A toy company wants a wind-up walking dinosaur for its pocket range: a small long-necked dinosaur that a child winds with finger and thumb, sets on a table and watches walk away. It is meant for children from three years up. They will wind it on the table or while holding its legs, wind it too far, and push its feet with a finger. None of this may break it. Head and tail should move as it walks, so that it looks alive. It must stand unaided when it stops, and it gets no oil or repair in its life. It is used indoors on smooth, level tables.

The maker is a moulder of small plastic toys. Its tools open in one straight line, without side cores. It has no paint line, so colour has to come with the pieces. Assembly is by hand, and nobody can adjust a finished toy.

| Need | Target or limit |
|---|---|
| Yearly volume | 200,000 |
| Size, standing | at most 115 mm long, 40 mm wide, 65 mm high |
| Mass | at most 30 g |
| Walk on one full winding | at least 0.3 m, lasting at least 7 s |
| Torque to wind | at most 20 N mm |
| Movement of snout and of tail tip, side to side | at least 5 mm each |
| Slow push on one foot, forward or backward | 2 N without harm |
| Winding past the end | no harm |
| Safety | EN 71-1, children from three years |

**Design reasoning**

Positions are from the winding stem: head toward −x, z upward.

**What the walk asks for**

A 30 g toy weighs 0.29 N. A spring that fits between the legs gives about six turns. Geared up five times, that is 30 crank turns, so 0.3 m needs 10 mm a turn. Each turn makes two steps. I want a foot sweep near 10 mm, so that half can be lost to slipping.

The hardest load is not walking but the 2 N finger on a foot.

**Decisions**

1. **The stem stands upright and comes out of the back.** A spring lying across the body would save the right-angle gears, but its knob would sit on a flank. Only about 12 mm is free there between the legs, too little for a knob and two fingers.

2. **Each leg rides on a crank pin and slides on a peg 8 mm above it.** The throw is 1.2 mm and the sole lies about 27.7 mm below the pin. The foot therefore sweeps 2 × 1.2 × 35.7/8 = 10.7 mm.
   - Legs carried parallel on plain cranks would need a 5.35 mm throw for that sweep. Lifting the toy would take 0.29 × 5.35 = 1.6 N mm, about all that the half-wound spring gives at the cranks, before friction.
   - Legs that only rock on a hip would not lift, and would need one-way feet.

3. **Diagonal feet lift together.** The two pins of a shaft are opposed. The front foot touches 5.4 mm ahead of its pin, so its lift is shifted by atan(5.4/8) = 34°. The shafts are set 147° apart, which is 33° from opposed, to cancel this.

4. **The spring is 0.1 × 5 mm clock-spring strip, about 350 mm long, in an 11 mm pocket.**
   - It relaxes at 10.3 turns, runs down in the pocket at 12.4 and lies solid at 18.6.
   - Its rate is 2π × 206,000 × (5 × 0.1³/12)/351 = 1.54 N mm a turn. That gives 12.8 N mm wound and 3.2 run down.
   - Bending stress is 6 × 12.8/(5 × 0.1²) = 1,540 MPa, so the strip is of 1,900 MPa grade. Ordinary 1,400 MPa strip would yield.
   - The outer hook sits in one of six slits and can slip to the next when overwound.

5. **The step-up is 5: 30 to 10 teeth, then 20 to 12.** The front feet lift with an effective throw of 1.45 mm, so lifting takes at most 0.29 × 1.45 = 0.42 N mm. The run-down spring gives 3.2/5 = 0.64 before friction. A step-up of 8 would leave 0.40, with nothing to spare for friction.

6. **The gears lie above the spring and the crankshafts beside it.** The main gear drives the front crown gear directly and the rear one through an idler. The crowns turn opposite ways, so their crank pinions sit on opposite sides and both shafts turn alike. The front shaft, 7.6 mm from the stem, just passes the pocket wall.

7. **A rocking anchor sets the pace.** A rubbing brake strong enough for a full spring could stall a weak one. The anchor's rate follows the root of the torque, so a fourfold fall in torque only halves it. The escape wheel turns 8.1 times per crank turn. Its six teeth are symmetric, so it can also run backward.

8. **Two pawls join arbor and main gear.** The stem can be wound while the legs are held. A foot pushed the way it is moving overruns the pawls. One pushed against its motion winds the spring, and in mid-stroke yields at 2.56/1.2 × 8/35.7 = 0.5 N plus friction.

9. **The leg supports are sized at dead centre, where the crank cannot yield.** A 2 N push puts 2 × 35.7/8 = 8.9 N on the pin and 6.9 N on the peg.
   - The 2.4 mm ABS peg sees 6.9 × 1.2/1.36 = 6 MPa at its root.
   - The crankshaft is 1.5 mm C45 steel. If only the inner bearing wall carries it, stress where the flat starts is 8.9 × 7.7/0.25 = 274 MPa.

10. **Cams on the crown gears wag head and tail.** Both fork levers reach 12.06 mm, so one lever serves both ends. Throws of 1.3 and 2.1 mm give 6.2° and 10° each way. The forks are thin enough to give when head or tail is pushed aside.

11. **The body splits lengthwise.** Pegs, pads and crank openings all point sideways and leave a straight-opening tool. With upper and lower halves they would need side cores. A separate cover lies over the back.

**How the pieces are made**

- **Shells:** moulded ABS, walls 1.0 to 1.3 mm, draft about 1°. Body and cover are pearl blue; head, tail, legs and caps are clear blue with glitter. This gives two tones without paint.
- **Motor case, gears, cranks and levers:** moulded acetal, which runs on itself with a little silicone grease. Journals have 0.1 mm play. Gates on close-running faces sit in pockets 0.4 mm deep.
- **Arbor:** moulded nylon, for its flexing pawls.
- **Stem and crankshafts:** nickel-plated C45 wire, formed in dies and knurled under the pressed hubs. The stem's collar is upset.
- **Mainspring:** tempered strip, hooked and coiled.
- **Bought:** two 2 × 10 tapping screws. There is no wiring.

**Order of assembly**

1. Press pinions and cranks onto the crankshafts. Put a greased bush on each crank pin and hot-stake the pin over it. Press the arbor onto the stem.
2. Bond the head and tail halves round their levers.
3. Load the tray with spring and shafts, then add the partition. Four 1 mm setting pins hold two cranks and both crowns while the train is meshed.
4. Draw the pins. Press on lid and cams.
5. Lay the motor in the right body half, hook in head and tail, close the left half and drive the screws.
6. Fit the cover and cement its two caps.
7. Weld each leg ultrasonically to its bush, then press on the knob.

There is no service access. Welded legs and cemented caps stay on better than snaps, but a failed toy is replaced.

**Check against the brief**

| Target | Verdict |
|---|---|
| 200,000 a year | Suits moulding; time for timing and welding to be tested |
| Size | Met: about 101 × 35 × 59 mm, at the top of a stride |
| Mass | Met: 22.5 g estimated; piece volumes add up to 25.6 g |
| 0.3 m walk | To be tested; 30 turns at 15 mm would give 0.45 m |
| 7 s | To be tested; 10 to 15 s estimated |
| Winding torque | Met: 12.8 N mm plus about 1 of pawl drag |
| Snout and tail movement | Tail met: about 6.8 mm with all play taken up. Snout to be tested: 6.5 mm without play, but only about 5 mm with all of it taken up. If it falls short, the head cam's 1.3 mm throw must grow, and the neck gap with it |
| 2 N on a foot | To be tested |
| Overwinding | To be tested; the hook's slip torque is not settled |
| Winding with legs held | Met by the pawls as long as the legs are only held still; forcing one back against the knob is open, see below |
| Standing unaided | To be tested; soles touch at x = −13 and +17 |
| No oil or repair | Greased for life; wear to be tested |
| EN 71-1 | To be tested, above all the pull on the knob |
| Straight-opening tools, no paint | Met, but the 0.2 mm deep toe grooves must spring off their tool |

**Weak spots, some still open**

- There is no slip clutch. A hard flick of a leg can damage teeth, and nothing gives if the knob is held while a foot is pushed against its motion. A child who holds the legs to wind can do just that, so this is not settled: 2 N on the foot puts 2 × 35.7/8 × 1.2 × 5 = 54 N mm on the main gear. Teeth and pawls must be shown to carry it, or a clutch added.
- The last turn of the spring may be too weak to walk. The other 25 crank turns must then bring 12 mm each to reach 0.3 m.
- If the toy is wound with its legs in the air, pawl drag can turn them slowly backward.
- At full swing the neck clears the chest by only about 0.2 mm, so warped shells could rub. The 0.55 mm gap at the neck must be widened if moulding tolerances use that up.
- The gait depends on correct use of the setting pins. One tooth wrong at a crank pinion is 30°.

design.py (build123d, millimetres) builds the pieces and their assembly, and ends with product, the parts list, where each made piece names the folder of its shop programs. Its other words: bodies: what moves as one, the first standing still; joins: how the copies of a body hold; joints: a tree, each at 0 in the pose drawn; flexible: thin and springy; loops: pins that close a linkage; couples: gears, screws, belts and cables; followers: pushed along until they touch; springs: their two ends; order: each copy with the way it comes from, and how far; show: about six seconds of the product at work; set: formed after fitting; along: threaded on before the wire is fixed; pushed: stays until it is moved on; limbs: a latch, tab or flap that bends as part of its piece; yearly: how many are made in a year; spec: the ratings, loads, sizes and flows of such a product; drives: what moves each axis; balances: it walks, flies, swims or balances. Part 1 of 2:

FILE: design.py
"""Wind-up walking sauropod. The head points to -x, the winding stem stands on the z axis."""

import math
from bisect import bisect
from functools import cache
from itertools import accumulate
from typing import NamedTuple

from build123d import *


class Skin(NamedTuple):
    """A sculpted half shell that rises from its rim along the plane's normal, the way its mould opens."""

    rows: tuple  # place along x, low edge, high edge, rim, crown, fullness toward the low and the high edge
    ends: tuple  # depth over which each end is rounded shut; 0 leaves it open
    wall: float
    plane: Plane
    step: float = 2  # between sections
    peak: float = 0.5  # where the crown lies between the edges
    swells: tuple = ()  # x, across, half length, half width, slant, height, fullness


# Moulding
DRAFT = 1
SEAT_DRAFT = 0.6
PLAY = 0.2  # on the diameter of a running fit
JOURNAL_PLAY = 0.1  # the same in the motor, whose pieces are precision mouldings
END_PLAY = 0.1
GRIP = 0.06  # on the diameter of a press fit
DOWEL_PLAY, SEAT_PLAY, GLUE_GAP = 0.15, 0.15, 0.02
LEAD_IN = 0.3
GATE_FLOOR_D, SMALL_GATE_FLOOR_D, GATE_DEPTH = 1.2, 0.8, 0.4  # a pocket sinks a gate's vestige below a face that runs close to another

# Outer shapes
FLANK = 12.3
SEAM_Z, SEAM_RISE = 38.1, 0.055
BODY = Skin(
    (
        (-24.2, 21.9, 34.6, 0, 4.8, 2.3, 2.2),
        (-20.5, 19.8, 36.6, 0, 8.3, 2.6, 2.6),
        (-16.5, 17.7, 37.1, 0, 10.8, 3, 3.7),
        (-12, 16.1, 37.4, 0, 12, 3.3, 5.5),
        (-6, 15.2, 37.7, 0, FLANK, 3.5, 12),
        (2, 15, 38.2, 0, FLANK, 3.6, 14),
        (12, 16.7, 38.7, 0, FLANK, 3.8, 14),
        (21, 19.8, 39.2, 0, 12.1, 3.9, 10),
        (27, 22, 38.6, 0, 9.8, 3.1, 4),
        (33, 23.7, 35.8, 0, 5.8, 2.5, 2.6),
    ),
    (0, 0), 1, Plane.XZ, peak=0.6,
)
COVER = Skin(
    tuple(
        (x, -half, half, rim, crown, full, full)
        for x, half, rim, crown, full in (
            (-16, 11.6, 37.2, 40.2, 2.2),
            (-14.6, 11.8, 37.2, 40.7, 2.2),
            (-11, 12.4, 36.5, 41.7, 2.2),
            (-5, 13.4, 37.3, 43.3, 2.8),
            (4, 12.7, 38, 44.7, 2.5),
            (10, 12.9, 38.4, 44.9, 2.6),
            (17.5, 13.8, 38.9, 44.6, 3.1),
            (25.8, 12.4, 39.3, 43.8, 2.5),
        )
    ),
    (5, 7), 1, Plane.XY, step=1.3,
    swells=tuple((x, side * 11.8, 7.5, 5.5, 0, high, 1) for x, high in ((-5, 0.9), (16.5, 0.9)) for side in (-1, 1)),  # arches over the legs
)
HEAD = Skin(
    (
        (-49.8, 20.6, 39.3, 0, 5.2, 2.2, 2.2),
        (-47, 22.2, 43.1, 0, 6.4, 2.3, 2.4),
        (-42, 24.4, 44.2, 0, 8.1, 2.4, 2.4),
        (-37, 26, 42.6, 0, 7.8, 2.3, 2.3),
        (-32, 24.7, 39.5, 0, 6.8, 2.3, 2.2),
        (-27, 22.3, 37.5, 0, 7.1, 2.4, 2.2),
        (-20, 20.2, 36.8, 0, 7.6, 2.3, 2.3),
    ),
    (4.1, 0), 1.3, Plane.XZ, step=0.9, peak=0.48,
    swells=(
        (-43.8, 39.4, 6, 5.2, -20, 1.6, 2.5),  # brow
        (-45.2, 40.8, 4.4, 4, 0, 1, 1.2),  # eye
        (-40, 32.6, 4, 2.3, 15, 1.5, 1.2),  # cheek
        (-45.2, 27.6, 5, 2, 62, 0.6, 1),  # upper lip
        (-40.8, 27.8, 4.4, 2.6, 40, -0.9, 1),  # lower jaw
    ),
)
TAIL = Skin(
    (
        (30, 25.9, 34.4, 0, 3.7, 2.1, 2.1),
        (33, 24.9, 34.3, 0, 4.2, 2.1, 2.1),
        (37.5, 22.2, 32.2, 0, 4.5, 2.1, 2.1),
        (44, 18.6, 26.9, 0, 3.9, 2.1, 2.1),
        (51.2, 14.1, 19.8, 0, 2.4, 2.1, 2.1),
    ),
    (0, 2.5), 1.1, Plane.XZ, step=1.3,
)
DOWN_THE_LEG = Plane((0, 0, 0), x_dir=(0, 0, -1), z_dir=(0, -1, 0))
FRONT_LEG = Skin(
    (
        (-14.4, -3.9, 7.8, 0, 3.9, 2.6, 2.6),
        (-6, -5, 6.4, 0, 3.8, 2.6, 2.6),
        (2, -6.2, 4.3, 0, 3.7, 2.6, 2.6),
        (9, -6, 3.3, -0.4, 3.6, 2.6, 2.6),
        (16, -7.7, 2.3, -2.4, 3.6, 2.6, 2.6),
        (23, -12.1, 1, -4.3, 4.3, 2.6, 2.6),
        (29, -15, 0, -5.3, 4.3, 2.6, 2.6),
    ),
    (5.8, 0), 1.1, DOWN_THE_LEG,
)
REAR_LEG = Skin(
    (
        (-16.5, -6.9, 4.9, 0, 3.8, 2.6, 2.6),
        (-6, -7.3, 4.3, 0, 3.7, 2.6, 2.6),
        (2, -7, 3.9, 0, 3.7, 2.6, 2.6),
        (9, -5.6, 4.4, -0.4, 3.6, 2.6, 2.6),
        (16, -4, 5.5, -2.6, 3.2, 2.6, 2.6),
        (23, -6, 7.7, -4.9, 2.8, 2.6, 2.6),
        (29, -8.3, 9, -5.6, 2.8, 2.6, 2.6),
    ),
    (6.1, 0), 1.1, DOWN_THE_LEG,
)
NOSE_X, RUMP_X = -22.7, 32
NECK_GAP, NECK_SLANT, TAIL_ROOT_X = 0.55, 8, 31
NOSTRIL_AT, NOSTRIL_D, NOSTRIL_Y = (-48.6, 26.9), 1.9, 4.9
MOUTH = ((-37.6, 32.2), (-39, 30.6), (-42.6, 30.3), (-43.9, 27.5), (-45.6, 25.2))
BROW_FOLD, FOLD_H = ((-41.8, 44), (-41, 43.4), (-39, 42.1), (-37.2, 40.4), (-35.8, 38.4), (-34.4, 35.8)), 0.35
WRINKLE_X = (-31.5, -29, -26.5)  # under the throat
GROOVE_D, GROOVE_DEPTH = 0.9, 0.2

# Legs and cranks
CRANK_X, CRANK_Z = (-7.6, 16.6), 27.5
CRANK_POSE = (123, 270)  # left pins, degrees forward from the top, at which diagonal feet lift together and the train is timed
THROW, GUIDE = 1.2, 8
LEG_Y = 12.9
SOLES = {FRONT_LEG.rows: (-5.4, 27.6), REAR_LEG.rows: (0, 27.75)}  # ball of the foot: ahead of (-x) and below the socket
SOLE_R, SOLE_SLOPE, SOLE_WALL, SOLE_EDGE = 4, 24, 1.2, 0.7
TOES = (0.1, 0.18, 0.26)  # shares of the way round the foot
EJECTOR_DROPS, EJECTOR_D, EJECTOR_H = (12.5, 22.5), 3.2, 0.3  # flat lands inside a leg, below its socket
PIN_D, PIN_HEAD_D, PIN_HEAD_L = 2.6, 3.6, 0.7
RETAINER_D, RETAINER_T, BOSS_FACE = 4.6, 1.55, 0.1
PEG_D, PEG_Y, PAD_W = 2.4, 15.1, 4.2
LEG_RIB_Z, RUB_W, RUB_GAP = (-6, -5), 3.6, 0.15  # the rib under a socket, and its face that rubs on the body
LOW_PAD_W, LOW_PAD_Y, LOW_PAD_Z = 2, 12.35, 20.6
SOCKET_WALL = 1
SHAFT_D, SHAFT_L, SHAFT_FLAT = 1.5, 24, 0.25
CRANK_D, CRANK_Y, CRANK_T = 6.8, 9.9, 2.9
FLANGE_D, FLANGE_AT, FLANGE_GAP = 8.2, (0.15, 0.95), 0.25
RETAINER_Y = CRANK_Y + CRANK_T + END_PLAY / 2
SETTING_D, CRANK_SETTING, CROWN_SETTING = 1, (2.35, 196), (3, 180)  # holes for the pins that time the gait: radius and angle

# Cover, caps and knob
CAP_SEATS = ((-5.5, 40.2), (17.8, 41.5))  # x and the floor of the recess
CAP_D, CAP_H, CAP_BRIM, CAP_HUB_D, CAP_HUB_H = 7.2, 4.4, 2.7, 4.8, 2
POST_D, POST_H = 2.8, 2.8
FLOOR = 1.1
ARCH_LEAN = 9
FRONT_RECESS = ((-1.2, 15, 8.4, 3.6), (-6.2, 6, 8.4, 0.4), (-9, 6, 5.4, 2.5))  # a keyhole: middle, length, width and corner of its round end, its shoulders and its nose
REAR_RECESS = (17.8, 7.8, 12.6, 3.7)
MIDDLE_RECESS = (10.2, 3.6, 12.2, 1.7)
STEM_D, STEM_Z = 2, (22, 54.8)
STEM_COLLAR_D, STEP_D, STEP_Z = 3.2, 4.2, 21  # the stem's collar, and the boss in which its foot stands
KNOB_Z, KNOB_D, KNOB_H = 48.8, 5.7, 7.3
COLLAR_D, COLLAR_H = 4, 1.9
KNOB_RIBS, RIB_DEPTH = 24, 0.22
BADGE_R, BADGE_H = 3.3, 1.2

# Screws and pins of the shells
SCREWS = ((-15.5, 26.3), (12.5, 20.3))
SCREW_D, SCREW_L, SCREW_HEAD_D, SCREW_SEAT = 2, 10, 3.8, 5
PILOT_D, BOSS_D, WELL_D = 1.6, 4, 4.1
DOWEL_D, DOWEL_L, DOWEL_BOSS_D = 1.4, 1.8, 3.2
BODY_DOWELS = ((-6, 19.3),)
HEAD_DOWELS = ((-45, 27.2), (-38.5, 37.5))
TAIL_DOWELS = ((43.5, 23.3),)

# Motor case
CASE_Y, CASE_WALL = 9.8, 0.9
TRAY_X, TRAY_Z = (-11.6, 21.4), 23.5
LID_X, PLATE_X = (-14.5, 23.5), -12.2
PLATE_Z, PLATE_T = 28.35, 0.95
LID_Z = 34.6
CASE_PINS = ((-3.6, 8.2), (5, 8.2), (2, -8.2), (19.8, -8.2))
CASE_PIN_L = 2.2
RIB_X, RIB_Y, RIB_T = (-2.6, 11.3), 7.6, 1
CASE_PLAY, RIB_LEAD_IN = 0.1, 0.5  # on each side of the case
BEARING_WALLS = ((4.5, 3.8), (8, 6.4))  # y and length of the walls that carry a crankshaft
TAB_Y = 10.7

# Mainspring, ratchet and train
RIBBON_T, RIBBON_W, RIBBON_Z = 0.1, 5, 23.1
COIL_R, COIL_PITCH, HALF_TURNS, HOOK_R = 2.1, 0.22, 30, 0.5
FREE_TURNS = 10.3  # it runs down in its pocket at 12.4 turns, and lies solid on the arbor at 18.6
EYE_GRIP = 20  # degrees by which each half of the innermost turn is coiled tighter than the arbor
HOOK_IN, HOOK_ANGLE, HOOK_OUT, HOOK_SLOT = 0.25, 115, 0.6, 0.9
HOOK_SEAT = HOOK_R - RIBBON_T / 2 - 0.02  # the wall that a hook pulls on
POCKET_D, POCKET_Z, POCKET_SLITS, SUMP_D, ARBOR_D = 11, 22.9, 6, 15, 4.1
ARBOR_CONE = (0.7, 1.3)  # across and along
RATCHET_TEETH, RATCHET_R, RATCHET_DEPTH, RATCHET_CONE = 12, (4.2, 4.6), 1.2, 0.45
PAWL_R, PAWL_T, PAWL_ARC, PAWL_BEND = 3.7, 0.7, 130, 8
MODULE, FINE_MODULE, BACKLASH, LEAF_SHIFT = 0.4, 0.3, 0.06, 0.2
MAIN_TEETH, IDLER_TEETH, PINION_TEETH = 30, 23, 10
CROWN_TEETH, CRANK_TEETH = 20, 12
RIM_TEETH, GOVERNOR_TEETH, LEAF_TEETH = 36, 24, 8
CROWN_BAND = ((3.7, 0.28, 0.12), (4, 0.42, 0.17), (4.85, 0.6, 0.05))  # radius, half a tooth at its root and at its tip
CROWN_CLOCK = -3  # of the crown's teeth against its pinion's, so that the train closes at CRANK_POSE
CRANK_PINION_W, CRANK_PINION_Y = 2, 5.7
SHAFT_SHOULDER_Y = CRANK_PINION_Y + SHAFT_FLAT  # inside the pinion's lead-in, which seats on it
ESCAPE_TEETH, ESCAPE_R, ESCAPE_LAND = 6, (1.9, 3), 0.07  # the land on a tooth's tip is this share of the pitch
ANCHOR_SPAN, PALLET_R, PALLET_AT, ANCHOR_SWING = 4.2, 0.25, 2.9, 14
PALLET_L, PALLET_FLANKS = 1.1, (-25, 3)  # from the wheel's radius, toward the coming and the going tooth
BOB_R, BOB_Z = 4.9, (29.55, 31.35)  # the anchor's inertia sets the pace, two to three strides a second
JOURNAL_D, CROWN_JOURNAL_D, THRUST_D, FLAT = 1.2, 2, 2.6, 0.3
FOOT_Z = PLATE_Z + PLATE_T + END_PLAY
DISC_Z = (30.4, 31.2)
WHEEL_Z = (31.6, 33.6)
GOVERNOR_Z = (31.7, 33)  # the fast spindles end lower, in bosses of the lid
ARBOR_TOP = WHEEL_Z[0] + RATCHET_DEPTH - END_PLAY
MAIN_GATE, PINION_GATE = (4.4, 36), (1.2, 180)  # radius and angle

# Wagging of head and tail
PIVOT_X = (-19.4, 28.4)
WAG_THROW, CAM_D, CAM_T = (1.3, 2.1), 7.6, 1.2
CAM_GATE = 1  # beyond the cam's centre
FORK_Z, LEVER_T, KEEPER_Z = 34.8, 1, 36.3
PRONG, RISER_W, FORK_ROOT = 0.8, 1.2, 4.4  # prongs and riser are a spring: they give by the whole wag when head or tail is pushed aside
FORK_W = CAM_D + PLAY + 2 * PRONG
LEVER_Z, TANG_Z, TANG_W = 28.6, 27.6, 3
BULKHEADS, BULKHEAD_T = ((5.6, 31.9), (8.2, 30.6)), 1  # from the pivot, and the top of the tang there
TANG_END, TANG_T = BULKHEADS[1][0] + BULKHEAD_T / 2 + 0.15, 0.8  # one cross bar lies behind the second bulkhead
TANG_STOP = BULKHEADS[1][0] - BULKHEAD_T / 2 - END_PLAY - TANG_T  # the other before it: it keeps head and tail off the body
TRUNNION_D, SHOULDER_D, SHOULDER_Z, SHELF_T = 2.2, 3.2, (26.8, 32.4), 1.2
TANG_WINDOW_Z = (SHOULDER_Z[0] + 0.2, SHOULDER_Z[1] + 0.05)
CAMS_NEAR = (7, 124)


def polar(radius, angle, about=(0, 0)):
    return about[0] + radius * math.cos(math.radians(angle)), about[1] + radius * math.sin(math.radians(angle))


def bearing(a, b):
    return math.degrees(math.atan2(b[1] - a[1], b[0] - a[0]))


def apart(teeth, mate, module=MODULE):
    return module * (teeth + mate) / 2


def meshed(at, angle, teeth, mate_at, mate_teeth):
    """The angle at which a mate's gap faces this gear's tooth."""
    line = bearing(at, mate_at)
    return line + 180 + (180 + (line - angle) * teeth) / mate_teeth


def nearest(angle, near, teeth):
    return near + math.remainder(angle - near, 360 / teeth)


# Axes of the train in plan
CROWN_Y = math.sqrt(apart(MAIN_TEETH, PINION_TEETH) ** 2 - CRANK_X[0] ** 2)
CROWNS = ((CRANK_X[0], -CROWN_Y), (CRANK_X[1], CROWN_Y))
TO_IDLER, FROM_IDLER, TO_REAR = apart(MAIN_TEETH, IDLER_TEETH), apart(IDLER_TEETH, PINION_TEETH), math.hypot(*CROWNS[1])
IDLER = polar(TO_IDLER, bearing((0, 0), CROWNS[1]) + math.degrees(math.acos((TO_IDLER**2 + TO_REAR**2 - FROM_IDLER**2) / (2 * TO_IDLER * TO_REAR))))
GOVERNOR = polar(apart(RIM_TEETH, LEAF_TEETH, FINE_MODULE), 261, CROWNS[1])
ESCAPE = polar(apart(GOVERNOR_TEETH, LEAF_TEETH, FINE_MODULE), 194, GOVERNOR)
ANCHOR = polar(ANCHOR_SPAN, 158, ESCAPE)
FORK_REACH = math.dist((PIVOT_X[0], 0), CROWNS[0])
FORK_SLANT = bearing((PIVOT_X[0], 0), CROWNS[0])

# The timed pose: flats clock cranks and pinions on their shafts, and each gear's angle follows from its neighbour's
SHAFT_POSES = [angle + 90 for angle in CRANK_POSE]
CROWN_POSES = [nearest(side * (angle * CRANK_TEETH - 180) / CROWN_TEETH - CROWN_CLOCK, near, CROWN_TEETH) for side, angle, near in zip((-1, 1), SHAFT_POSES, CAMS_NEAR)]
MAIN_POSE = nearest(meshed(CROWNS[0], CROWN_POSES[0], PINION_TEETH, (0, 0), MAIN_TEETH), 27, MAIN_TEETH)
IDLER_POSE = meshed((0, 0), MAIN_POSE, MAIN_TEETH, IDLER, IDLER_TEETH)
GOVERNOR_POSE = meshed(CROWNS[1], CROWN_POSES[1], RIM_TEETH, GOVERNOR, LEAF_TEETH)
ESCAPE_POSE = nearest(meshed(GOVERNOR, GOVERNOR_POSE, GOVERNOR_TEETH, ESCAPE, LEAF_TEETH), 0, LEAF_TEETH)
PAWL_TIP = MAIN_POSE + 360 / RATCHET_TEETH


def between(rows, x):
    """The row at x, on curves that pass through the given rows and never overshoot them."""
    k = min(max(bisect([r[0] for r in rows], x) - 1, 0), len(rows) - 2)
    h = rows[k + 1][0] - rows[k][0]
    t, row = (x - rows[k][0]) / h, []
    for i in range(1, len(rows[0])):
        rates = [(b[i] - a[i]) / (b[0] - a[0]) for a, b in zip(rows, rows[1:])]
        slopes = [rates[0], *(2 * p * q / (p + q) if p * q > 0 else 0 for p, q in zip(rates, rates[1:])), rates[-1]]
        row.append((1 + 2 * t) * (1 - t) ** 2 * rows[k][i] + t * (1 - t) ** 2 * h * slopes[k] + t * t * (3 - 2 * t) * rows[k + 1][i] + t * t * (t - 1) * h * slopes[k + 1])
    return row


def profile(skin, x, inset=0):
    """Low edge, high edge, rim, crown and fullness at x, moved in by inset. A room reaches past the rim."""
    row, ahead = between(skin.rows, x), between(skin.rows, x + 0.1)
    low, high, rim, crown = (row[i] + way * inset * math.hypot(1, (ahead[i] - row[i]) / 0.1) for i, way in enumerate((1, -1, 0, -1)))
    rim -= 0.3 * bool(inset)
    middle = low + skin.peak * (high - low)
    for depth, within in zip(skin.ends, (x - skin.rows[0][0], skin.rows[-1][0] - x)):
        if depth and within < depth:
            share = math.sqrt(1 - ((depth - within) / (depth - inset)) ** 2)
            low, high, crown = middle + (low - middle) * share, middle + (high - middle) * share, rim + (crown - rim) * share
    return low, high, rim, crown, row[4], row[5]


def spaced(points, count, bends=0):
    """Places along a run of points at even steps; with bends, closer where it turns."""
    legs = [[v - u for u, v in zip(a, b)] for a, b in zip(points, points[1:])]
    turns = [0, *(abs(math.atan2(a[0] * b[1] - a[1] * b[0], a[0] * b[0] + a[1] * b[1])) for a, b in zip(legs, legs[1:]))]
    run = [0, *accumulate(math.hypot(*leg) + bends * turn for leg, turn in zip(legs, turns))]
    spots = [(min(bisect(run, s := run[-1] * k / count), len(legs)) - 1, s) for k in range(count + 1)]
    return [[u + d * (s - run[i]) / (run[i + 1] - run[i]) for u, d in zip(points[i], legs[i])] for i, s in spots]


def section(skin, x, inset=0):
    """Points from the low edge over the crown to the high edge; both sides lean in by the draft."""
    low, high, rim, crown, *fullness = profile(skin, x, inset)
    middle, rise, sides = low + skin.peak * (high - low), crown - rim, []
    for i, (edge, full) in enumerate(zip((low, high), fullness)):
        steep = min(math.hypot(1, (profile(skin, x + 0.002, inset)[i] - edge) / 0.002), 4)
        lean = math.copysign(math.tan(math.radians(DRAFT * 1.2)) * steep * rise, edge - middle)
        rays = [(math.cos(k * math.pi / 240), math.sin(k * math.pi / 240)) for k in range(121)]
        arc = [(c / (size := (abs(c) ** full + s**full) ** (1 / full)), s / size) for c, s in rays]
        sides.append(spaced([(middle + (edge - middle - lean * up) * out, up * rise) for out, up in arc], 16 if skin.swells else 11, rise / 2))
    points = []
    for across, up in sides[0] + sides[1][-2::-1]:
        fade = min(up / rise / 0.7, 1)
        for at_x, at_across, long, wide, slant, height, full in skin.swells:
            u, v = polar(math.hypot(x - at_x, across - at_across), bearing((at_x, at_across), (x, across)) - slant)
            height *= 1 - inset / 4 * (height > 0)
            up += height * fade**2 * (3 - 2 * fade) * min(rise / 3, 1) * max(1 - math.hypot(u / long, v / wide) ** (2 * full), 0) ** 2
        points.append(skin.plane.from_local_coords((x, across, rim + up)))
    return points


def stations(skin, inset=0):
    """Where the sections stand: at even steps along the outline, so closer at round ends."""
    first, last = (x + way * (inset + depth / 100 if depth else -0.3 * inset) for x, way, depth in zip((skin.rows[0][0], skin.rows[-1][0]), (1, -1), skin.ends))
    fine = [first + (last - first) * (1 - math.cos(k * math.pi / 200)) / 2 for k in range(201)]
    edges = [(x, *(v / 1.5 for v in profile(skin, x, inset)[:2])) for x in fine]
    return [p[0] for p in spaced(edges, round(sum(map(math.dist, edges, edges[1:])) / skin.step))]


def lofted(skin, inset=0):
    """The solid half; with inset, the room inside it."""
    wires = []
    for x in stations(skin, inset):
        points = section(skin, x, inset)
        wires.append(Wire([Edge.make_spline(points, parameters=list(range(len(points)))), Edge.make_line(points[-1], points[0])]))
    return Solid.make_loft(wires)


def on_skin(skin, x, z):
    """The point of a flank at x and z."""
    points = section(skin, x)
    a, b = next((a, b) for a, b in zip(points, points[1:]) if a.Z <= z <= b.Z)
    return a + (b - a) * ((z - a.Z) / (b.Z - a.Z))


def groove(points, outward, depth=GROOVE_DEPTH):
    """A round-bottomed line on a skin, through points of it; turned inward, it is a bead."""
    path = Edge.make_spline([p + outward.normalized() * (GROOVE_D / 2 - depth) for p in points])
    return Solid.sweep(Face(Wire.make_circle(GROOVE_D / 2, Plane(path @ 0, z_dir=path % 0))), path)


def rod(at, start, end, d, draft=DRAFT):
    """A round boss or hole across the toy, d at y = start and wider toward y = end."""
    plane = Plane((at[0], start, at[1]), x_dir=(0.6, 0, 0.8), z_dir=(0, end - start, 0))
    return Solid.make_cone(d / 2, d / 2 + abs(end - start) * math.tan(math.radians(draft)), abs(end - start), plane)


def slab(xs, zs, start, end, draft=DRAFT):
    """A rib or window across the toy, of these sizes at y = start and larger toward y = end."""
    grow = abs(end - start) * math.tan(math.radians(draft))
    corners = lambda y, g: [(xs[0] - g, y, zs[0] - g), (xs[1] + g, y, zs[0] - g), (xs[1] + g, y, zs[1] + g), (xs[0] - g, y, zs[1] + g)]
    return Solid.make_loft([Wire.make_polygon(corners(start, 0)), Wire.make_polygon(corners(end, grow))], ruled=True)


def dowel(at):
    """A locating pin of a left half."""
    return rod(at, DOWEL_L, -0.5, DOWEL_D, SEAT_DRAFT)


def dowel_hole(at, play):
    """Its hole in the right half, before that is mirrored."""
    return rod(at, -DOWEL_L - 0.4, 1, DOWEL_D + play, SEAT_DRAFT)


def upright(at, zs, d):
    return Solid.make_cylinder(d / 2, zs[1] - zs[0], Plane((*at, zs[0]), x_dir=(0, 1, 0)))


def gate_pocket(at, top, d=GATE_FLOOR_D):
    return Solid.make_cone(d / 2, d / 2 + GATE_DEPTH / 4, GATE_DEPTH, Plane((*at, top - GATE_DEPTH)))


NOSE_PLANE = Plane((NOSE_X, 0, LEVER_Z), z_dir=(1, 0.03, -math.tan(math.radians(NECK_SLANT))))
RUMP_PLANE = Plane((RUMP_X, 0, 0), z_dir=(-1, 0.03, 0))
NECK_PLANE = Plane((NOSE_X - NECK_GAP, 0, LEVER_Z), z_dir=(-1, 0.03, math.tan(math.radians(NECK_SLANT))))
TAIL_PLANE = Plane((TAIL_ROOT_X, 0, 0), z_dir=(1, 0.05, 0))


def half_post(x, floor):
    """Half of a cap's post, on the shoulder that carries the cover; the cap ties both halves together."""
    foot, seat, top, r = SEAM_Z + SEAM_RISE * x - BODY.wall / 2, floor - FLOOR, floor + POST_H, POST_D / 2
    with BuildPart() as post:
        with BuildSketch(Plane.XZ.shift_origin((x, 0, 0))):
            Polygon((0, foot), (CAP_HUB_D / 2, foot), (CAP_HUB_D / 2, seat), (r, seat), (r, top - LEAD_IN), (r - LEAD_IN, top), (0, top), align=None)
        revolve(axis=Axis((x, 0, 0), (0, 0, -1)), revolution_arc=180)
    return post.part


def motor_notch(x):
    """The room for the motor case in a rib, with a lead-in at its mouth."""
    low, high, back, mouth = TRAY_Z - CASE_PLAY, LID_Z + CASE_PLAY, -CASE_Y - CASE_PLAY, -RIB_Y - RIB_LEAD_IN
    draft = (mouth - back) * math.tan(math.radians(DRAFT))
    with BuildPart() as notch:
        with BuildSketch(Plane.YZ.offset(x)):
            Polygon((back, low), (mouth, low - draft), (mouth + 1, low - 1), (mouth + 1, high + 1), (mouth, high + draft), (back, high), align=None)
        extrude(amount=RIB_T, both=True)
    return notch.part


def cross_rib(x, zs):
    """A rib of a body half, from its wall to the seam."""
    return slab((x - RIB_T / 2, x + RIB_T / 2), zs, 0.5, -FLANK, SEAT_DRAFT)


@cache
def body_shell():
    """What both body halves share: shell, motor ribs, pivot shelves, posts, rubbing pads and guide pegs."""
    with BuildPart() as room:
        add(lofted(BODY, BODY.wall))
        split(bisect_by=NOSE_PLANE.offset(BODY.wall))
        for x in RIB_X:  # ribs that cradle the motor
            rib = slab((x - RIB_T / 2, x + RIB_T / 2), (TRAY_Z - 8, SEAM_Z + 2), -RIB_Y, -FLANK)
            add(rib - motor_notch(x), mode=Mode.SUBTRACT)
        for xs in ((NOSE_X - 1, PIVOT_X[0] + 1.9), (PIVOT_X[1] - 1.9, PIVOT_X[1] + 1.9)):  # pivot shelves
            for z in (SHOULDER_Z[0] - END_PLAY - SHELF_T, SHOULDER_Z[1] + END_PLAY):
                add(slab(xs, (z, z + SHELF_T), 0.5, -FLANK, SEAT_DRAFT), mode=Mode.SUBTRACT)
        add([cross_rib(x, (KEEPER_Z, SEAM_Z + 2)) for x in CRANK_X], mode=Mode.SUBTRACT)  # these keep the cams on their flats
        add(cross_rib(STEM_D, (LID_Z + 2 * CASE_PLAY, SEAM_Z + 2)), mode=Mode.SUBTRACT)  # backs the lid against a pull on the knob
        add(cross_rib(0, (TRAY_Z - 10, STEP_Z - 2 * CASE_PLAY)), mode=Mode.SUBTRACT)  # backs the tray against a blow on it
        add([rod(at, 0.5, -FLANK, BOSS_D) for at in SCREWS], mode=Mode.SUBTRACT)
        x, z = SCREWS[1]  # a web ties the rear boss to the belly
        add(slab((x - 1.6, x + 1.6), (z - BOSS_D - 1, z), 0.5, -FLANK), mode=Mode.SUBTRACT)
        add([rod(at, 0.5, -FLANK, DOWEL_BOSS_D) for at in BODY_DOWELS], mode=Mode.SUBTRACT)
    with BuildPart() as shell:
        add(lofted(BODY))
        split(bisect_by=NOSE_PLANE)
        split(bisect_by=RUMP_PLANE)
        for x in CRANK_X:  # a pad under each crank takes the push of a foot that is pressed inward
            add(slab((x - LOW_PAD_W / 2, x + LOW_PAD_W / 2), (LOW_PAD_Z, CRANK_Z), -LOW_PAD_Y, 3 - FLANK))
        add(room.part, mode=Mode.SUBTRACT)
        add([half_post(x, floor) for x, floor in CAP_SEATS])
        for x in CRANK_X:
            add(rod((x, CRANK_Z + GUIDE), -PEG_Y, 1 - FLANK, PEG_D - 0.05, SEAT_DRAFT))
            add(slab((x - PAD_W / 2, x + PAD_W / 2), (CRANK_Z + GUIDE - 2, CRANK_Z + GUIDE + 0.5), RUB_GAP - LEG_Y - BOSS_FACE, BODY.wall / 2 - FLANK))  # a pad at the peg's root
            add(rod((x, CRANK_Z), 2 - FLANK, -FLANK - 1, CRANK_D + 2 * PLAY), mode=Mode.SUBTRACT)
            add(rod((x, CRANK_Z), -CRANK_Y - FLANGE_AT[1] - FLANGE_GAP, 3 - FLANK, FLANGE_D + 2 * PLAY), mode=Mode.SUBTRACT)  # the crank's flange lies behind this seat
        add(upright((0, 0), (LID_Z, KNOB_Z), STEM_D + 0.6), mode=Mode.SUBTRACT)
        add([upright((x, 0), (SHOULDER_Z[0] - 1.6, SHOULDER_Z[1] + 1.6), TRUNNION_D + PLAY) for x in PIVOT_X], mode=Mode.SUBTRACT)
        add(slab((NOSE_X - 1, NOSE_X + 2.4), TANG_WINDOW_Z, -TANG_W / 2 - 0.7, 1), mode=Mode.SUBTRACT)
    return shell.part


def screw_well(at, grow=0):
    return rod(at, grow - SCREW_SEAT, -FLANK - 1, WELL_D + 2 * grow)


def make_left_body():
    with BuildPart() as body:
        add(body_shell())
        add([screw_well(at, CASE_WALL) & lofted(BODY, BODY.wall / 2) for at in SCREWS])
        add([screw_well(at) for at in SCREWS], mode=Mode.SUBTRACT)
        add([rod(at, -SCREW_SEAT - 1, 1, SCREW_D + PLAY, SEAT_DRAFT) for at in SCREWS], mode=Mode.SUBTRACT)
        add([dowel(at) for at in BODY_DOWELS])
    return body.part


def make_right_body():
    with BuildPart() as body:
        add(body_shell())
        add([rod(at, SCREW_SEAT - SCREW_L - 1.5, 1, PILOT_D - 0.1, SEAT_DRAFT) for at in SCREWS], mode=Mode.SUBTRACT)
        add([dowel_hole(at, DOWEL_PLAY) for at in BODY_DOWELS], mode=Mode.SUBTRACT)
        mirror(about=Plane.XZ, mode=Mode.REPLACE)
    return body.part


def recess(sizes, floor, grow=0):
    """A hollow in the back, from its floor upward."""
    x, length, width, corner = sizes
    with BuildPart() as hollow:
        with BuildSketch(Plane.XY.offset(floor - grow)):
            with Locations((x, 0)):
                RectangleRounded(length + 2 * grow, width + 2 * grow, corner + grow)
        extrude(amount=8, taper=-4)
    return hollow.part


RECESSES = (*((sizes, CAP_SEATS[0][1]) for sizes in FRONT_RECESS), (MIDDLE_RECESS, CAP_SEATS[1][1]), (REAR_RECESS, CAP_SEATS[1][1]))


def arch_planes(inset=0):
    return [Plane((0, side * (FLANK + 0.2 - inset), SEAM_Z), z_dir=(0, -side, -math.tan(math.radians(ARCH_LEAN)))) for side in (-1, 1)]


def make_cover():
    with BuildPart() as room:
        add(lofted(COVER, COVER.wall))
        for plane in arch_planes(COVER.wall):
            split(bisect_by=plane)
        for sizes, floor in RECESSES:
            add(recess(sizes, floor, FLOOR), mode=Mode.SUBTRACT)
    with BuildPart() as cover:
        add(lofted(COVER))
        for plane in arch_planes():
            split(bisect_by=plane)
        add(room.part, mode=Mode.SUBTRACT)
        add([recess(sizes, floor) for sizes, floor in RECESSES], mode=Mode.SUBTRACT)
        add([upright((x, 0), (floor - 2, floor + 1), POST_D + PLAY) for x, floor in CAP_SEATS], mode=Mode.SUBTRACT)
        add(upright((0, 0), (SEAM_Z, KNOB_Z), STEM_D + 0.8), mode=Mode.SUBTRACT)
    return cover.part


def make_cap():
    bore, brim, roof = (POST_D + SEAT_PLAY) / 2, CAP_BRIM, POST_H + 0.3
    with BuildPart() as cap:
        with BuildSketch(Plane.XZ):
            with BuildLine():
                Polyline((0.9, CAP_H), (0, CAP_H - 0.15), (0, roof), (bore, roof), (bore, LEAD_IN), (bore + LEAD_IN, 0))
                Polyline((bore + LEAD_IN, 0), (CAP_HUB_D / 2, 0), (CAP_HUB_D / 2 + 0.05, CAP_HUB_H), (CAP_D / 2 - 0.7, CAP_HUB_H))
                RadiusArc((CAP_D / 2 - 0.7, CAP_HUB_H), (CAP_D / 2, brim), -0.7)
                Bezier((CAP_D / 2, brim), (CAP_D / 2, brim + 0.9), (2.4, CAP_H), (0.9, CAP_H))
            make_face()
        revolve(axis=Axis.Z)
    return cap.part


def wagging_shell(skin, end, mouth, dowels):
    """Half of the head or tail, with two notched bulkheads that key its lever."""
    with BuildPart() as room:
        add(lofted(skin, skin.wall))
        add([rod(at, 0.5, -FLANK, DOWEL_BOSS_D) for at in dowels], mode=Mode.SUBTRACT)
        for reach, top in BULKHEADS:
            x = PIVOT_X[end] + (2 * end - 1) * reach
            bulkhead = slab((x - BULKHEAD_T / 2, x + BULKHEAD_T / 2), (TANG_Z - 10, top + 10), 0.5, -FLANK, SEAT_DRAFT)
            add(bulkhead - slab((x - 1, x + 1), (TANG_Z, top), -TANG_W / 2, 1, 0), mode=Mode.SUBTRACT)
    with BuildPart() as shell:
        add(lofted(skin))
        split(bisect_by=mouth)
        add(room.part, mode=Mode.SUBTRACT)
    return shell.part


@cache
def head_shell():
    with BuildPart() as head:
        add(wagging_shell(HEAD, 0, NECK_PLANE, HEAD_DOWELS))
        r, root = NOSTRIL_D / 2, -on_skin(HEAD, *NOSTRIL_AT).Y - 1
        with BuildSketch(Plane.XY.offset(NOSTRIL_AT[1]).shift_origin((NOSTRIL_AT[0], 0, NOSTRIL_AT[1]))):
            with BuildLine():
                Polyline((0, -NOSTRIL_Y), (0, -root), (r, -root), (r - 0.1, r - 0.1 - NOSTRIL_Y))
                RadiusArc((r - 0.1, r - 0.1 - NOSTRIL_Y), (0, -NOSTRIL_Y), r - 0.1)
            make_face()
        revolve(axis=Axis((NOSTRIL_AT[0], 0, NOSTRIL_AT[1]), (0, 1, 0)))
        add(groove([on_skin(HEAD, *at) for at in MOUTH], Vector(0, -1, -0.4)), mode=Mode.SUBTRACT)
        top, *arch, foot = (on_skin(HEAD, *at) for at in BROW_FOLD)
        add(groove([top - Vector(0, 0, 0.5), *arch, foot + Vector(0, 0.5, 0)], Vector(0, 1, -1), FOLD_H))
        down = Vector(0, -0.5, -1)
        for x in WRINKLE_X:
            seam, *throat, end = section(HEAD, x)[:10:3]
            add(groove([seam + Vector(0, 0.6, 0), *throat, end + down * 0.4], down), mode=Mode.SUBTRACT)
    return head.part


@cache
def tail_shell():
    return wagging_shell(TAIL, 1, TAIL_PLANE, TAIL_DOWELS)


def left_half(shell, dowels):
    with BuildPart() as half:
        add(shell)
        add([dowel(at) for at in dowels])
    return half.part


def right_half(shell, dowels):
    with BuildPart() as half:
        add(shell)
        add([dowel_hole(at, GLUE_GAP) for at in dowels], mode=Mode.SUBTRACT)
        mirror(about=Plane.XZ, mode=Mode.REPLACE)
    return half.part


def make_left_head():
    return left_half(head_shell(), HEAD_DOWELS)


def make_right_head():
    return right_half(head_shell(), HEAD_DOWELS)


def make_left_tail():
    return left_half(tail_shell(), TAIL_DOWELS)


def make_right_tail():
    return right_half(tail_shell(), TAIL_DOWELS)


def under_sole(skin, inset=0):
    """All that lies below a foot's rocker sole."""
    x, drop = SOLES[skin.rows]
    centre, r = (x, SOLE_R - drop), SOLE_R - inset
    toe, heel = polar(r, 270 - SOLE_SLOPE, centre), polar(r, 270 + SOLE_SLOPE, centre)
    ahead, behind = polar(16, 180 - SOLE_SLOPE, toe), polar(16, SOLE_SLOPE, heel)
    with BuildSketch(Plane.XZ) as ground:
        with BuildLine():
            RadiusArc(toe, heel, -r)
            Polyline(heel, behind, (behind[0], -drop - 5), (ahead[0], -drop - 5), ahead, toe)
        make_face()
    lean = math.tan(math.radians(DRAFT))
    return Solid.extrude(ground.sketch.face().moved(Pos(0, 8, -3 * lean)), (0, -16, 16 * lean))


@cache
def leg_shell(front):
    """A left leg about its crank socket, open toward the body."""
    skin = FRONT_LEG if front else REAR_LEG
    slot = (2 * THROW + PEG_D + 0.5, PEG_D + PLAY)
    with BuildPart() as room:
        add(lofted(skin, skin.wall))
        add(under_sole(skin, SOLE_WALL), mode=Mode.SUBTRACT)
        with BuildSketch(Plane.XZ.offset(BOSS_FACE)):
            Circle(RETAINER_D / 2 + SOCKET_WALL)
            with Locations((0, GUIDE)):
                SlotOverall(slot[0] + 2 * SOCKET_WALL, slot[1] + 2 * SOCKET_WALL, rotation=90)
            with Locations((0, sum(LEG_RIB_Z) / 2)):  # a front leg's rib runs from wall to wall, a rear leg's hangs on a web
                Rectangle(16 if front else RUB_W + 0.2, LEG_RIB_Z[1] - LEG_RIB_Z[0])
                if not front:
                    Rectangle(SOCKET_WALL, 3, align=(Align.CENTER, Align.MIN))
        extrude(amount=5, taper=-DRAFT, mode=Mode.SUBTRACT)
        for drop in EJECTOR_DROPS:
            low, high, _, crown, *_ = profile(skin, drop, skin.wall)
            add(rod(((low + high) / 2, -drop), EJECTOR_H - crown, -crown - 1, EJECTOR_D), mode=Mode.SUBTRACT)
    with BuildPart() as leg:
        add(lofted(skin))
        add(under_sole(skin), mode=Mode.SUBTRACT)
        flank = leg.faces().sort_by(SortBy.AREA)[-1]
        fillet([edge for edge in flank.edges() if edge.bounding_box().max.Z < -20], SOLE_EDGE)
        add(room.part, mode=Mode.SUBTRACT)
        add(slab((-RUB_W / 2, RUB_W / 2), (LEG_RIB_Z[0] + 0.05, LEG_RIB_Z[1] - 0.05), LEG_Y - LOW_PAD_Y - RUB_GAP, -0.5))
        with BuildSketch(Plane.XZ.offset(-1)):
            with Locations((0, GUIDE)):
                SlotOverall(*slot, rotation=90)
        extrude(amount=1 + PEG_Y - LEG_Y + 0.25, mode=Mode.SUBTRACT)
        r, seat_r = (PIN_HEAD_D + PLAY) / 2, RETAINER_D / 2
        seat = LEG_Y - RETAINER_Y - RETAINER_T
        floor = seat - PIN_HEAD_L - 1.5 * END_PLAY
        with BuildSketch(Plane.XY):  # the retainer's seat, and room for the crank pin's head
            Polygon((0, 0), (0, floor), (r - 0.5, floor), (r, floor + 0.5), (r, seat), (seat_r, seat), (seat_r, -BOSS_FACE - LEAD_IN), (seat_r + LEAD_IN + BOSS_FACE, 0), align=None)
        revolve(axis=Axis.Y, mode=Mode.SUBTRACT)
        drop = SOLES[skin.rows][1]
        for share in TOES:
            ring = [section(skin, drop - up) for up in (0.5, 3, 5.5, 7.5)]
            points = [p[round(share * (len(p) - 1))] for p in ring]
            outward = (ring[1][round(share * (len(ring[1]) - 1)) + 1] - points[1]).cross(points[2] - points[1]).normalized()
            outward *= -math.copysign(1, outward.X)
            add(groove([*points[:3], points[3] + outward * 0.4], outward), mode=Mode.SUBTRACT)
    return leg.part


def leg(front, left):
    with BuildPart() as part:
        add(leg_shell(front))
        if not left:
            mirror(about=Plane.XZ, mode=Mode.REPLACE)
    return part.part


def make_left_front_leg():
    return leg(True, True)


def make_right_front_leg():
    return leg(True, False)


def make_left_rear_leg():
    return leg(False, True)


def make_right_rear_leg():
    return leg(False, False)


def make_knob():
    step, r, height = 360 / KNOB_RIBS, KNOB_D / 2, KNOB_H - COLLAR_H
    bore, depth = (STEM_D - GRIP) / 2, STEM_Z[1] - KNOB_Z
    with BuildPart() as knob:
        for z, size in ((COLLAR_H, r), (KNOB_H, r - height * math.tan(math.radians(DRAFT)))):
            with BuildSketch(Plane.XY.offset(z)):
                with BuildLine():
                    for k in range(KNOB_RIBS):
                        ThreePointArc(polar(size - RIB_DEPTH, step * (k - 0.5)), polar(size, step * k), polar(size - RIB_DEPTH, step * (k + 0.5)))
                make_face()
        loft(ruled=True)
        with BuildSketch(Plane.XZ):  # the ribs' ends are bevelled
            Polygon((r - 0.5, COLLAR_H), (r + 0.5, COLLAR_H), (r + 0.5, COLLAR_H + 1.2), align=None)
            Polygon((r - 0.45, KNOB_H), (r + 0.5, KNOB_H - 0.9), (r + 0.5, KNOB_H), align=None)
        revolve(axis=Axis.Z, mode=Mode.SUBTRACT)
        with BuildSketch(Plane.XY.offset(COLLAR_H)):
            Circle(COLLAR_D / 2)
        extrude(amount=-COLLAR_H, taper=DRAFT)
        with BuildSketch(Plane.XY.offset(KNOB_H)) as badge:
            RegularPolygon(BADGE_R, 3)
            fillet(badge.vertices(), 1.05)
        extrude(amount=BADGE_H)
        with BuildSketch(Plane.XZ):
            Polygon((0, 0), (bore + LEAD_IN, 0), (bore + 0.02, LEAD_IN), (bore - 0.02, depth), (0, depth), align=None)
        revolve(axis=Axis.Z, mode=Mode.SUBTRACT)
    return knob.part


def wire_shaft(d, length):
    """Its knurls, one under each pressed hub, are left plain"""
    with BuildPart() as shaft:
        Cylinder(d / 2, length, align=(Align.CENTER, Align.CENTER, Align.MIN))
        chamfer(shaft.edges().filter_by(GeomType.CIRCLE), d / 10)
    return shaft.part


def make_stem():
    """Its headed collar lies between arbor and lid, and carries the main gear."""
    with BuildPart() as stem:
        add(wire_shaft(STEM_D, STEM_Z[1] - STEM_Z[0]))
        with BuildSketch(Plane.XY.offset(ARBOR_TOP - STEM_Z[0])):
            Circle(STEM_COLLAR_D / 2)
        extrude(amount=WHEEL_Z[1] - ARBOR_TOP)
        chamfer(stem.edges().filter_by(GeomType.CIRCLE).group_by(SortBy.RADIUS)[-1].sort_by(Axis.Z)[-1], STEM_D / 10)
    return stem.part


def d_flat(d, flat):
    with BuildSketch() as shape:
        Circle(d / 2)
        with Locations((flat - d, 0)):
            Rectangle(d, d, mode=Mode.SUBTRACT)
    return shape.sketch


def make_crankshaft():
    """A flat at each end clocks pinion and cranks; the pinion stops on its shoulder."""
    with BuildPart() as shaft:
        add(wire_shaft(SHAFT_D, SHAFT_L))
        with Locations(*((SHAFT_FLAT - SHAFT_D, 0, z) for z in (0, SHAFT_L))):
            Box(SHAFT_D, SHAFT_D, SHAFT_L - 2 * SHAFT_SHOULDER_Y, mode=Mode.SUBTRACT)
    return shaft.part


def shaft_bore(depth, angle=0):
    """A press seat on a crankshaft's flat, with its lead-in at z = 0."""
    r = (SHAFT_D - GRIP) / 2
    with BuildPart() as bore:
        extrude(d_flat(2 * r, SHAFT_FLAT).rotate(Axis.Z, angle), depth)
        Cone(r + LEAD_IN, r - SHAFT_FLAT - 0.05, LEAD_IN + SHAFT_FLAT, align=(Align.CENTER, Align.CENTER, Align.MIN))
    return bore.part


PIN_TOP = CRANK_T + RETAINER_T + END_PLAY


def crank_body(pin_top):
    """Its flange lies behind the body's flank. The flat stands square to the pin, so the two cranks of a shaft can only go on opposed."""
    with BuildPart() as crank:
        with BuildSketch(Plane.XZ):
            hub, flange, drum = THRUST_D / 2 + LEAD_IN, FLANGE_D / 2, CRANK_D / 2
            Polygon((0, 0), (hub, 0), (hub, FLANGE_AT[0]), (flange, FLANGE_AT[0]), (flange, FLANGE_AT[1]), (drum, FLANGE_AT[1]), (drum, CRANK_T - LEAD_IN), (drum - LEAD_IN, CRANK_T), (0, CRANK_T), align=None)
        revolve(axis=Axis.Z)
        add(upright((THROW, 0), (CRANK_T - LEAD_IN, pin_top), PIN_D))
        add(shaft_bore(SHAFT_L / 2 - CRANK_Y, 90), mode=Mode.SUBTRACT)
        add(upright(polar(*CRANK_SETTING), (0, CRANK_T), SETTING_D), mode=Mode.SUBTRACT)
    return crank.part


def make_crank():
    """The end of its pin is hot-staked over the leg retainer."""
    head = PIN_HEAD_D / 2
    with BuildPart() as crank:
        add(crank_body(PIN_TOP))
        with BuildSketch(Plane.XZ.shift_origin((THROW, 0, 0))):
            Polygon((0, PIN_TOP), (head, PIN_TOP), (head, PIN_TOP + PIN_HEAD_L - 0.4), (head - 0.4, PIN_TOP + PIN_HEAD_L), (0, PIN_TOP + PIN_HEAD_L), align=None)
        revolve(axis=Axis((THROW, 0, 0), (0, 0, 1)))
    return crank.part


def make_leg_retainer():
    """A closed bush that runs captive on a crank pin; the leg is welded onto it. The ridge that melts is drawn flat"""
    with BuildPart() as retainer:
        with BuildSketch():
            Circle(RETAINER_D / 2)
            Circle((PIN_D + JOURNAL_PLAY) / 2, mode=Mode.SUBTRACT)
            with Locations((RETAINER_D / 2, 0)):  # a flat keeps its gate clear of the leg's seat
                Rectangle(2 * GATE_DEPTH, RETAINER_D, mode=Mode.SUBTRACT)
        extrude(amount=RETAINER_T)
        chamfer(retainer.edges().filter_by(GeomType.CIRCLE).group_by(SortBy.RADIUS)[0], END_PLAY)
    return retainer.part


def teeth_of(teeth, module, shift=0):
    """Involute teeth of 20 degrees, one of them on +x; shift moves the profile out, in modules."""
    pitch = module * teeth / 2
    base, root, tip = pitch * math.cos(math.radians(20)), pitch + (shift - 1.35) * module, pitch + (0.9 + max(shift, shift / 2)) * module
    involute = lambda r: math.tan(a := math.acos(min(base / r, 1))) - a
    thickness = module * (math.pi / 2 + 2 * shift * math.tan(math.radians(20))) - BACKLASH
    half = lambda r: math.degrees(thickness / (2 * pitch) + involute(pitch) - involute(r))
    start = max(base, root - 0.05)
    flank = [polar(r, half(r)) for r in (start, (start + tip) / 2, tip)]
    with BuildSketch() as tooth:
        with BuildLine():
            Polyline((root / 2, 0), polar(root / 2, half(start)), flank[0])
            ThreePointArc(*flank)
            Line(flank[2], (flank[2][0], 0))
            mirror(about=Plane.XZ)
        make_face()
    with BuildSketch() as wheel:
        Circle(root)
        with PolarLocations(0, teeth):
            add(tooth.sketch)
    return wheel.sketch


def layer(sketch, zs):
    return Solid.extrude(sketch.face().moved(Pos(0, 0, zs[0])), (0, 0, zs[1] - zs[0]))


def spindle(shoulder_d, shoulder_z=WHEEL_Z[1], top_d=JOURNAL_D, top_z=LID_Z - END_PLAY):
    """Shoulder and moulded journals that run in the partition and in the lid."""
    r, foot, point = JOURNAL_D / 2, PLATE_Z + END_PLAY, LEAD_IN / 2
    with BuildPart() as part:
        with BuildSketch(Plane.XZ):
            Polygon((0, foot), (r - point, foot), (r, foot + point), (r, FOOT_Z), (shoulder_d / 2, FOOT_Z), (shoulder_d / 2, shoulder_z), (top_d / 2, shoulder_z), (top_d / 2, top_z - point), (top_d / 2 - point, top_z), (0, top_z), align=None)
        revolve(axis=Axis.Z)
    return part.part


def make_crank_pinion():
    with BuildPart() as pinion:
        extrude(teeth_of(CRANK_TEETH, MODULE), CRANK_PINION_W)
        add(shaft_bore(CRANK_PINION_W), mode=Mode.SUBTRACT)
        add(gate_pocket(polar(*PINION_GATE), CRANK_PINION_W, SMALL_GATE_FLOOR_D), mode=Mode.SUBTRACT)
    return pinion.part


def make_crown_gear():
    """Pinion, crown teeth, a fine rim that drives the governor, and a setting hole."""
    tips = CRANK_Z + MODULE * CRANK_TEETH / 2 - 0.35
    with BuildPart() as gear:
        add(spindle(THRUST_D, top_d=CROWN_JOURNAL_D, top_z=LID_Z + END_PLAY + CAM_T))
        add(layer(teeth_of(RIM_TEETH, FINE_MODULE, -LEAF_SHIFT), DISC_Z))
        add(layer(teeth_of(PINION_TEETH, MODULE), (DISC_Z[1], WHEEL_Z[1])))
        ends = [Wire.make_polygon([(r, -root, DISC_Z[0]), (r, root, DISC_Z[0]), (r, tip, tips), (r, -tip, tips)]) for r, root, tip in CROWN_BAND]
        with PolarLocations(0, CROWN_TEETH, start_angle=CROWN_CLOCK):
            add(Solid.make_loft(ends, ruled=True))
        add(upright(polar(*CROWN_SETTING), DISC_Z, SETTING_D), mode=Mode.SUBTRACT)
        with Locations((FLAT - CROWN_JOURNAL_D, 0, LID_Z + END_PLAY)):
            Box(CROWN_JOURNAL_D, CROWN_JOURNAL_D, 2 * CAM_T, align=(Align.CENTER, Align.CENTER, Align.MIN), mode=Mode.SUBTRACT)
    return gear.part


def make_idler():
    with BuildPart() as gear:
        add(spindle(JOURNAL_D + 0.2))
        add(layer(teeth_of(IDLER_TEETH, MODULE), (WHEEL_Z[0] + 0.2, WHEEL_Z[1])))
    return gear.part

def make_governor_gear():
    with BuildPart() as gear:
        add(spindle(JOURNAL_D + 0.2, GOVERNOR_Z[1]))
        add(layer(teeth_of(LEAF_TEETH, FINE_MODULE, LEAF_SHIFT), (FOOT_Z, GOVERNOR_Z[0])))
        add(layer(teeth_of(GOVERNOR_TEETH, FINE_MODULE, -LEAF_SHIFT), GOVERNOR_Z))
    return gear.part


def make_escape_wheel():
    """A star whose flanks lift the pallets either way, so a leg that is pushed backward gives and winds the spring."""
    with BuildPart() as wheel:
        add(spindle(JOURNAL_D + 0.2, GOVERNOR_Z[1]))
        add(upright((0, 0), (FOOT_Z, DISC_Z[0]), THRUST_D))
        with BuildSketch(Plane.XY.offset(BOB_Z[0])):
            step = 360 / ESCAPE_TEETH
            Polygon(*(polar(ESCAPE_R[tip], step * (k + share)) for k in range(ESCAPE_TEETH) for tip, share in ((1, -ESCAPE_LAND / 2), (1, ESCAPE_LAND / 2), (0, 0.5))), align=None)
        extrude(amount=BOB_Z[1] - BOB_Z[0])
        add(layer(teeth_of(LEAF_TEETH, FINE_MODULE, LEAF_SHIFT), (BOB_Z[1], GOVERNOR_Z[1])))
    return wheel.part


def pallet(side):
    """Root, nose and root of a pallet, from the going tooth's side round to the coming tooth's."""
    radial = 180 - side * 0.75 * 360 / ESCAPE_TEETH
    centre, (coming, going) = polar(PALLET_AT, radial, (ANCHOR_SPAN, 0)), (radial + lean for lean in PALLET_FLANKS)
    nose = [polar(PALLET_R, angle, centre) for angle in (going + 90, radial + 180, coming - 90)]
    return polar(PALLET_L, going, nose[0]), nose, polar(PALLET_L, coming, nose[2])


def make_anchor():
    """Rocks to and fro on the escape wheel, which stands on its +x side. The pallets span a tooth and a half, and its pivot lies on the wheel's tangents there: both are lifted up to a friction of 0.55."""
    (entry_in, entry_nose, entry_out), (exit_out, exit_nose, exit_in) = pallet(1), pallet(-1)
    with BuildPart() as anchor:
        add(spindle(JOURNAL_D + 0.2, GOVERNOR_Z[1]))
        with BuildSketch(Plane.XY.offset(FOOT_Z)):  # wings that take its end play, clear of the wheel
            Rectangle(1, THRUST_D - 0.4)
        extrude(amount=GOVERNOR_Z[1] - FOOT_Z)
        with BuildSketch(Plane.XY.offset(BOB_Z[0])):
            with BuildLine():
                Polyline(exit_nose[2], exit_in, (0.85, 0), entry_in, entry_nose[0])
                ThreePointArc(*entry_nose)
                Polyline(entry_nose[2], entry_out, polar(BOB_R, 100))
                ThreePointArc(polar(BOB_R, 100), (-BOB_R, 0), polar(BOB_R, -100))
                Polyline(polar(BOB_R, -100), exit_out, exit_nose[0])
                ThreePointArc(*exit_nose)
            make_face()
        extrude(amount=BOB_Z[1] - BOB_Z[0])
    return anchor.part


def make_main_gear():
    """Free on the stem's collar; the arbor's pawls run in the ratchet ring of its underside, whose entry cone closes them as it goes on."""
    step = 360 / RATCHET_TEETH
    with BuildPart() as gear:
        add(layer(teeth_of(MAIN_TEETH, MODULE), WHEEL_Z))
        with BuildSketch(Plane.XY.offset(WHEEL_Z[0])):
            Polygon(*(polar(RATCHET_R[deep], step * (k + share)) for k in range(RATCHET_TEETH) for deep, share in ((1, -0.25), (1, 0), (0, 0), (0, 0.1))), align=None)
        extrude(amount=RATCHET_DEPTH, mode=Mode.SUBTRACT)
        with Locations((0, 0, WHEEL_Z[0])):
            Cone(RATCHET_R[1] + 0.1, RATCHET_R[0] - 0.05, RATCHET_CONE, align=(Align.CENTER, Align.CENTER, Align.MIN), mode=Mode.SUBTRACT)
        add(upright((0, 0), WHEEL_Z, STEM_COLLAR_D + JOURNAL_PLAY), mode=Mode.SUBTRACT)
        add(gate_pocket(polar(*MAIN_GATE), WHEEL_Z[1]), mode=Mode.SUBTRACT)
    return gear.part


def arbor_gate_notch():
    """The arbor's gate pocket runs right across the wall of its hub."""
    return slab((STEM_D / 2 - LEAD_IN, ARBOR_D / 2 + LEAD_IN), (ARBOR_TOP - GATE_DEPTH, ARBOR_TOP), -GATE_FLOOR_D / 2, GATE_FLOOR_D / 2, 0)


def make_arbor():
    """Hub for the mainspring, with two sprung pawls on top. Its cone spreads the spring's eye at any angle; at the first turn the hook runs down a ramp and catches behind the nose."""
    top, inner, outer = ARBOR_TOP, PAWL_R - PAWL_T / 2, PAWL_R + PAWL_T / 2
    foot, r, bore = POCKET_Z + END_PLAY, ARBOR_D / 2, (STEM_D - GRIP) / 2
    with BuildSketch() as pawl:
        with BuildLine():
            RadiusArc(polar(outer, -PAWL_ARC), polar(outer, -22), -outer)
            Polyline(polar(outer, -22), polar(RATCHET_R[1] - 0.08, -5), polar(RATCHET_R[1] - 0.05, -0.3), polar(inner + 0.55, -0.3), polar(inner, -22))
            RadiusArc(polar(inner, -22), polar(inner, 16 - PAWL_ARC), inner)
            Polyline(polar(inner, 16 - PAWL_ARC), polar(r - 0.3, 25 - PAWL_ARC), polar(r - 0.3, -8 - PAWL_ARC), polar(outer, -PAWL_ARC))
        make_face()
    with BuildPart() as arbor:
        with BuildSketch(Plane.XZ):
            Polygon((bore, foot), (r - ARBOR_CONE[0], foot), (r - 0.08, foot + ARBOR_CONE[1]), (r, WHEEL_Z[0]), (r, top), (bore + LEAD_IN, top), (bore, top - LEAD_IN), align=None)
        revolve(axis=Axis.Z)
        with PolarLocations(0, 2, start_angle=PAWL_TIP):
            add(layer(pawl.sketch, (WHEEL_Z[0], top)))
        with BuildSketch(Plane.XY.offset(RIBBON_Z + RIBBON_W + END_PLAY)):  # slot for the inner hook
            with BuildLine():
                nose = [polar(HOOK_SEAT, angle, INNER_HOOK) for angle in (0, -HOOK_ANGLE / 2, -HOOK_ANGLE)]
                throat, back = polar(1, 270 - HOOK_ANGLE, nose[2]), -HOOK_SEAT - HOOK_SLOT / 2
                ThreePointArc(*nose)
                Polyline(nose[2], throat, (throat[0], back), polar(r + 0.1, -55), (r + 0.5, back), (r + 0.5, 0), nose[0])
            make_face()
        extrude(amount=-RIBBON_W - 1, taper=-SEAT_DRAFT, mode=Mode.SUBTRACT)
        add(arbor_gate_notch(), mode=Mode.SUBTRACT)
    return arbor.part


def coil_radii():
    return [COIL_R + k * COIL_PITCH / 2 for k in range(HALF_TURNS)]


INNER_HOOK = (COIL_R - HOOK_R, 0)  # the centre of its bend
INNER_TIP = polar(HOOK_IN, 270 - HOOK_ANGLE, polar(HOOK_R, -HOOK_ANGLE, INNER_HOOK))
OUTER_HOOK = (COIL_R + (HALF_TURNS // 2) * COIL_PITCH + HOOK_R, HOOK_R)


def make_mainspring():
    """The ribbon half wound, with a hook at each end; the inner one is bent back past square, so that its load draws it in."""
    with BuildPart() as spring:
        with BuildSketch():
            with BuildLine():
                for off in (-RIBBON_T / 2, RIBBON_T / 2):
                    Line(polar(off, -HOOK_ANGLE, INNER_TIP), polar(HOOK_R + off, -HOOK_ANGLE, INNER_HOOK))
                    CenterArc(INNER_HOOK, HOOK_R + off, -HOOK_ANGLE, HOOK_ANGLE)
                    for k, r in enumerate(coil_radii()):
                        CenterArc((k % 2 * COIL_PITCH / 2, 0), r + off, 180 * (k % 2), 180)
                    CenterArc((OUTER_HOOK[0], 0), HOOK_R - off, 90, 90)
                    Line((OUTER_HOOK[0], HOOK_R - off), (OUTER_HOOK[0] + HOOK_OUT, HOOK_R - off))
                for tip, angle in ((INNER_TIP, -HOOK_ANGLE), ((OUTER_HOOK[0] + HOOK_OUT, HOOK_R), 90)):
                    Line(polar(-RIBBON_T / 2, angle, tip), polar(RIBBON_T / 2, angle, tip))
            make_face()
        extrude(amount=RIBBON_W)
    return spring.part


def case_outline(xs, corners, inset=0):
    """Plan of a case part; corners: radii front left, front right, rear right, rear left."""
    with BuildSketch() as plan:
        with Locations((sum(xs) / 2, 0)):
            Rectangle(xs[1] - xs[0] - 2 * inset, 2 * (CASE_Y - inset))
        for (x, y), r in zip(((xs[0], -CASE_Y), (xs[0], CASE_Y), (xs[1], CASE_Y), (xs[1], -CASE_Y)), corners):
            fillet(plan.vertices().sort_by_distance((x, y, 0))[0], r - inset)
    return plan.sketch


TRAY_CORNERS, LID_CORNERS = (1.8, 1.8, 1.8, 1.8), (6.6, 6.6, 6.6, 2.5)


def case_shell(xs, corners, rim, depth):
    """An open box with a boss for each case pin; a negative depth hangs below the rim."""
    inside = depth - math.copysign(CASE_WALL, depth)
    with BuildPart() as room:
        extrude(case_outline(xs, corners, CASE_WALL).moved(Pos(0, 0, rim)), inside, taper=SEAT_DRAFT)
        with BuildSketch(Plane.XY.offset(rim)):
            with Locations(*CASE_PINS):
                Circle(DOWEL_BOSS_D / 2 - 0.05)
        extrude(amount=depth, taper=-SEAT_DRAFT, mode=Mode.SUBTRACT)
    with BuildPart() as shell:
        extrude(case_outline(xs, corners).moved(Pos(0, 0, rim)), depth, taper=SEAT_DRAFT)
        add(room.part, mode=Mode.SUBTRACT)
    return shell.part


def setting_notch(end):
    """Where the setting hole of a right-hand crank lies while the train is timed."""
    return polar(CRANK_SETTING[0], 270 + CRANK_POSE[end] - CRANK_SETTING[1], (CRANK_X[end], CRANK_Z))
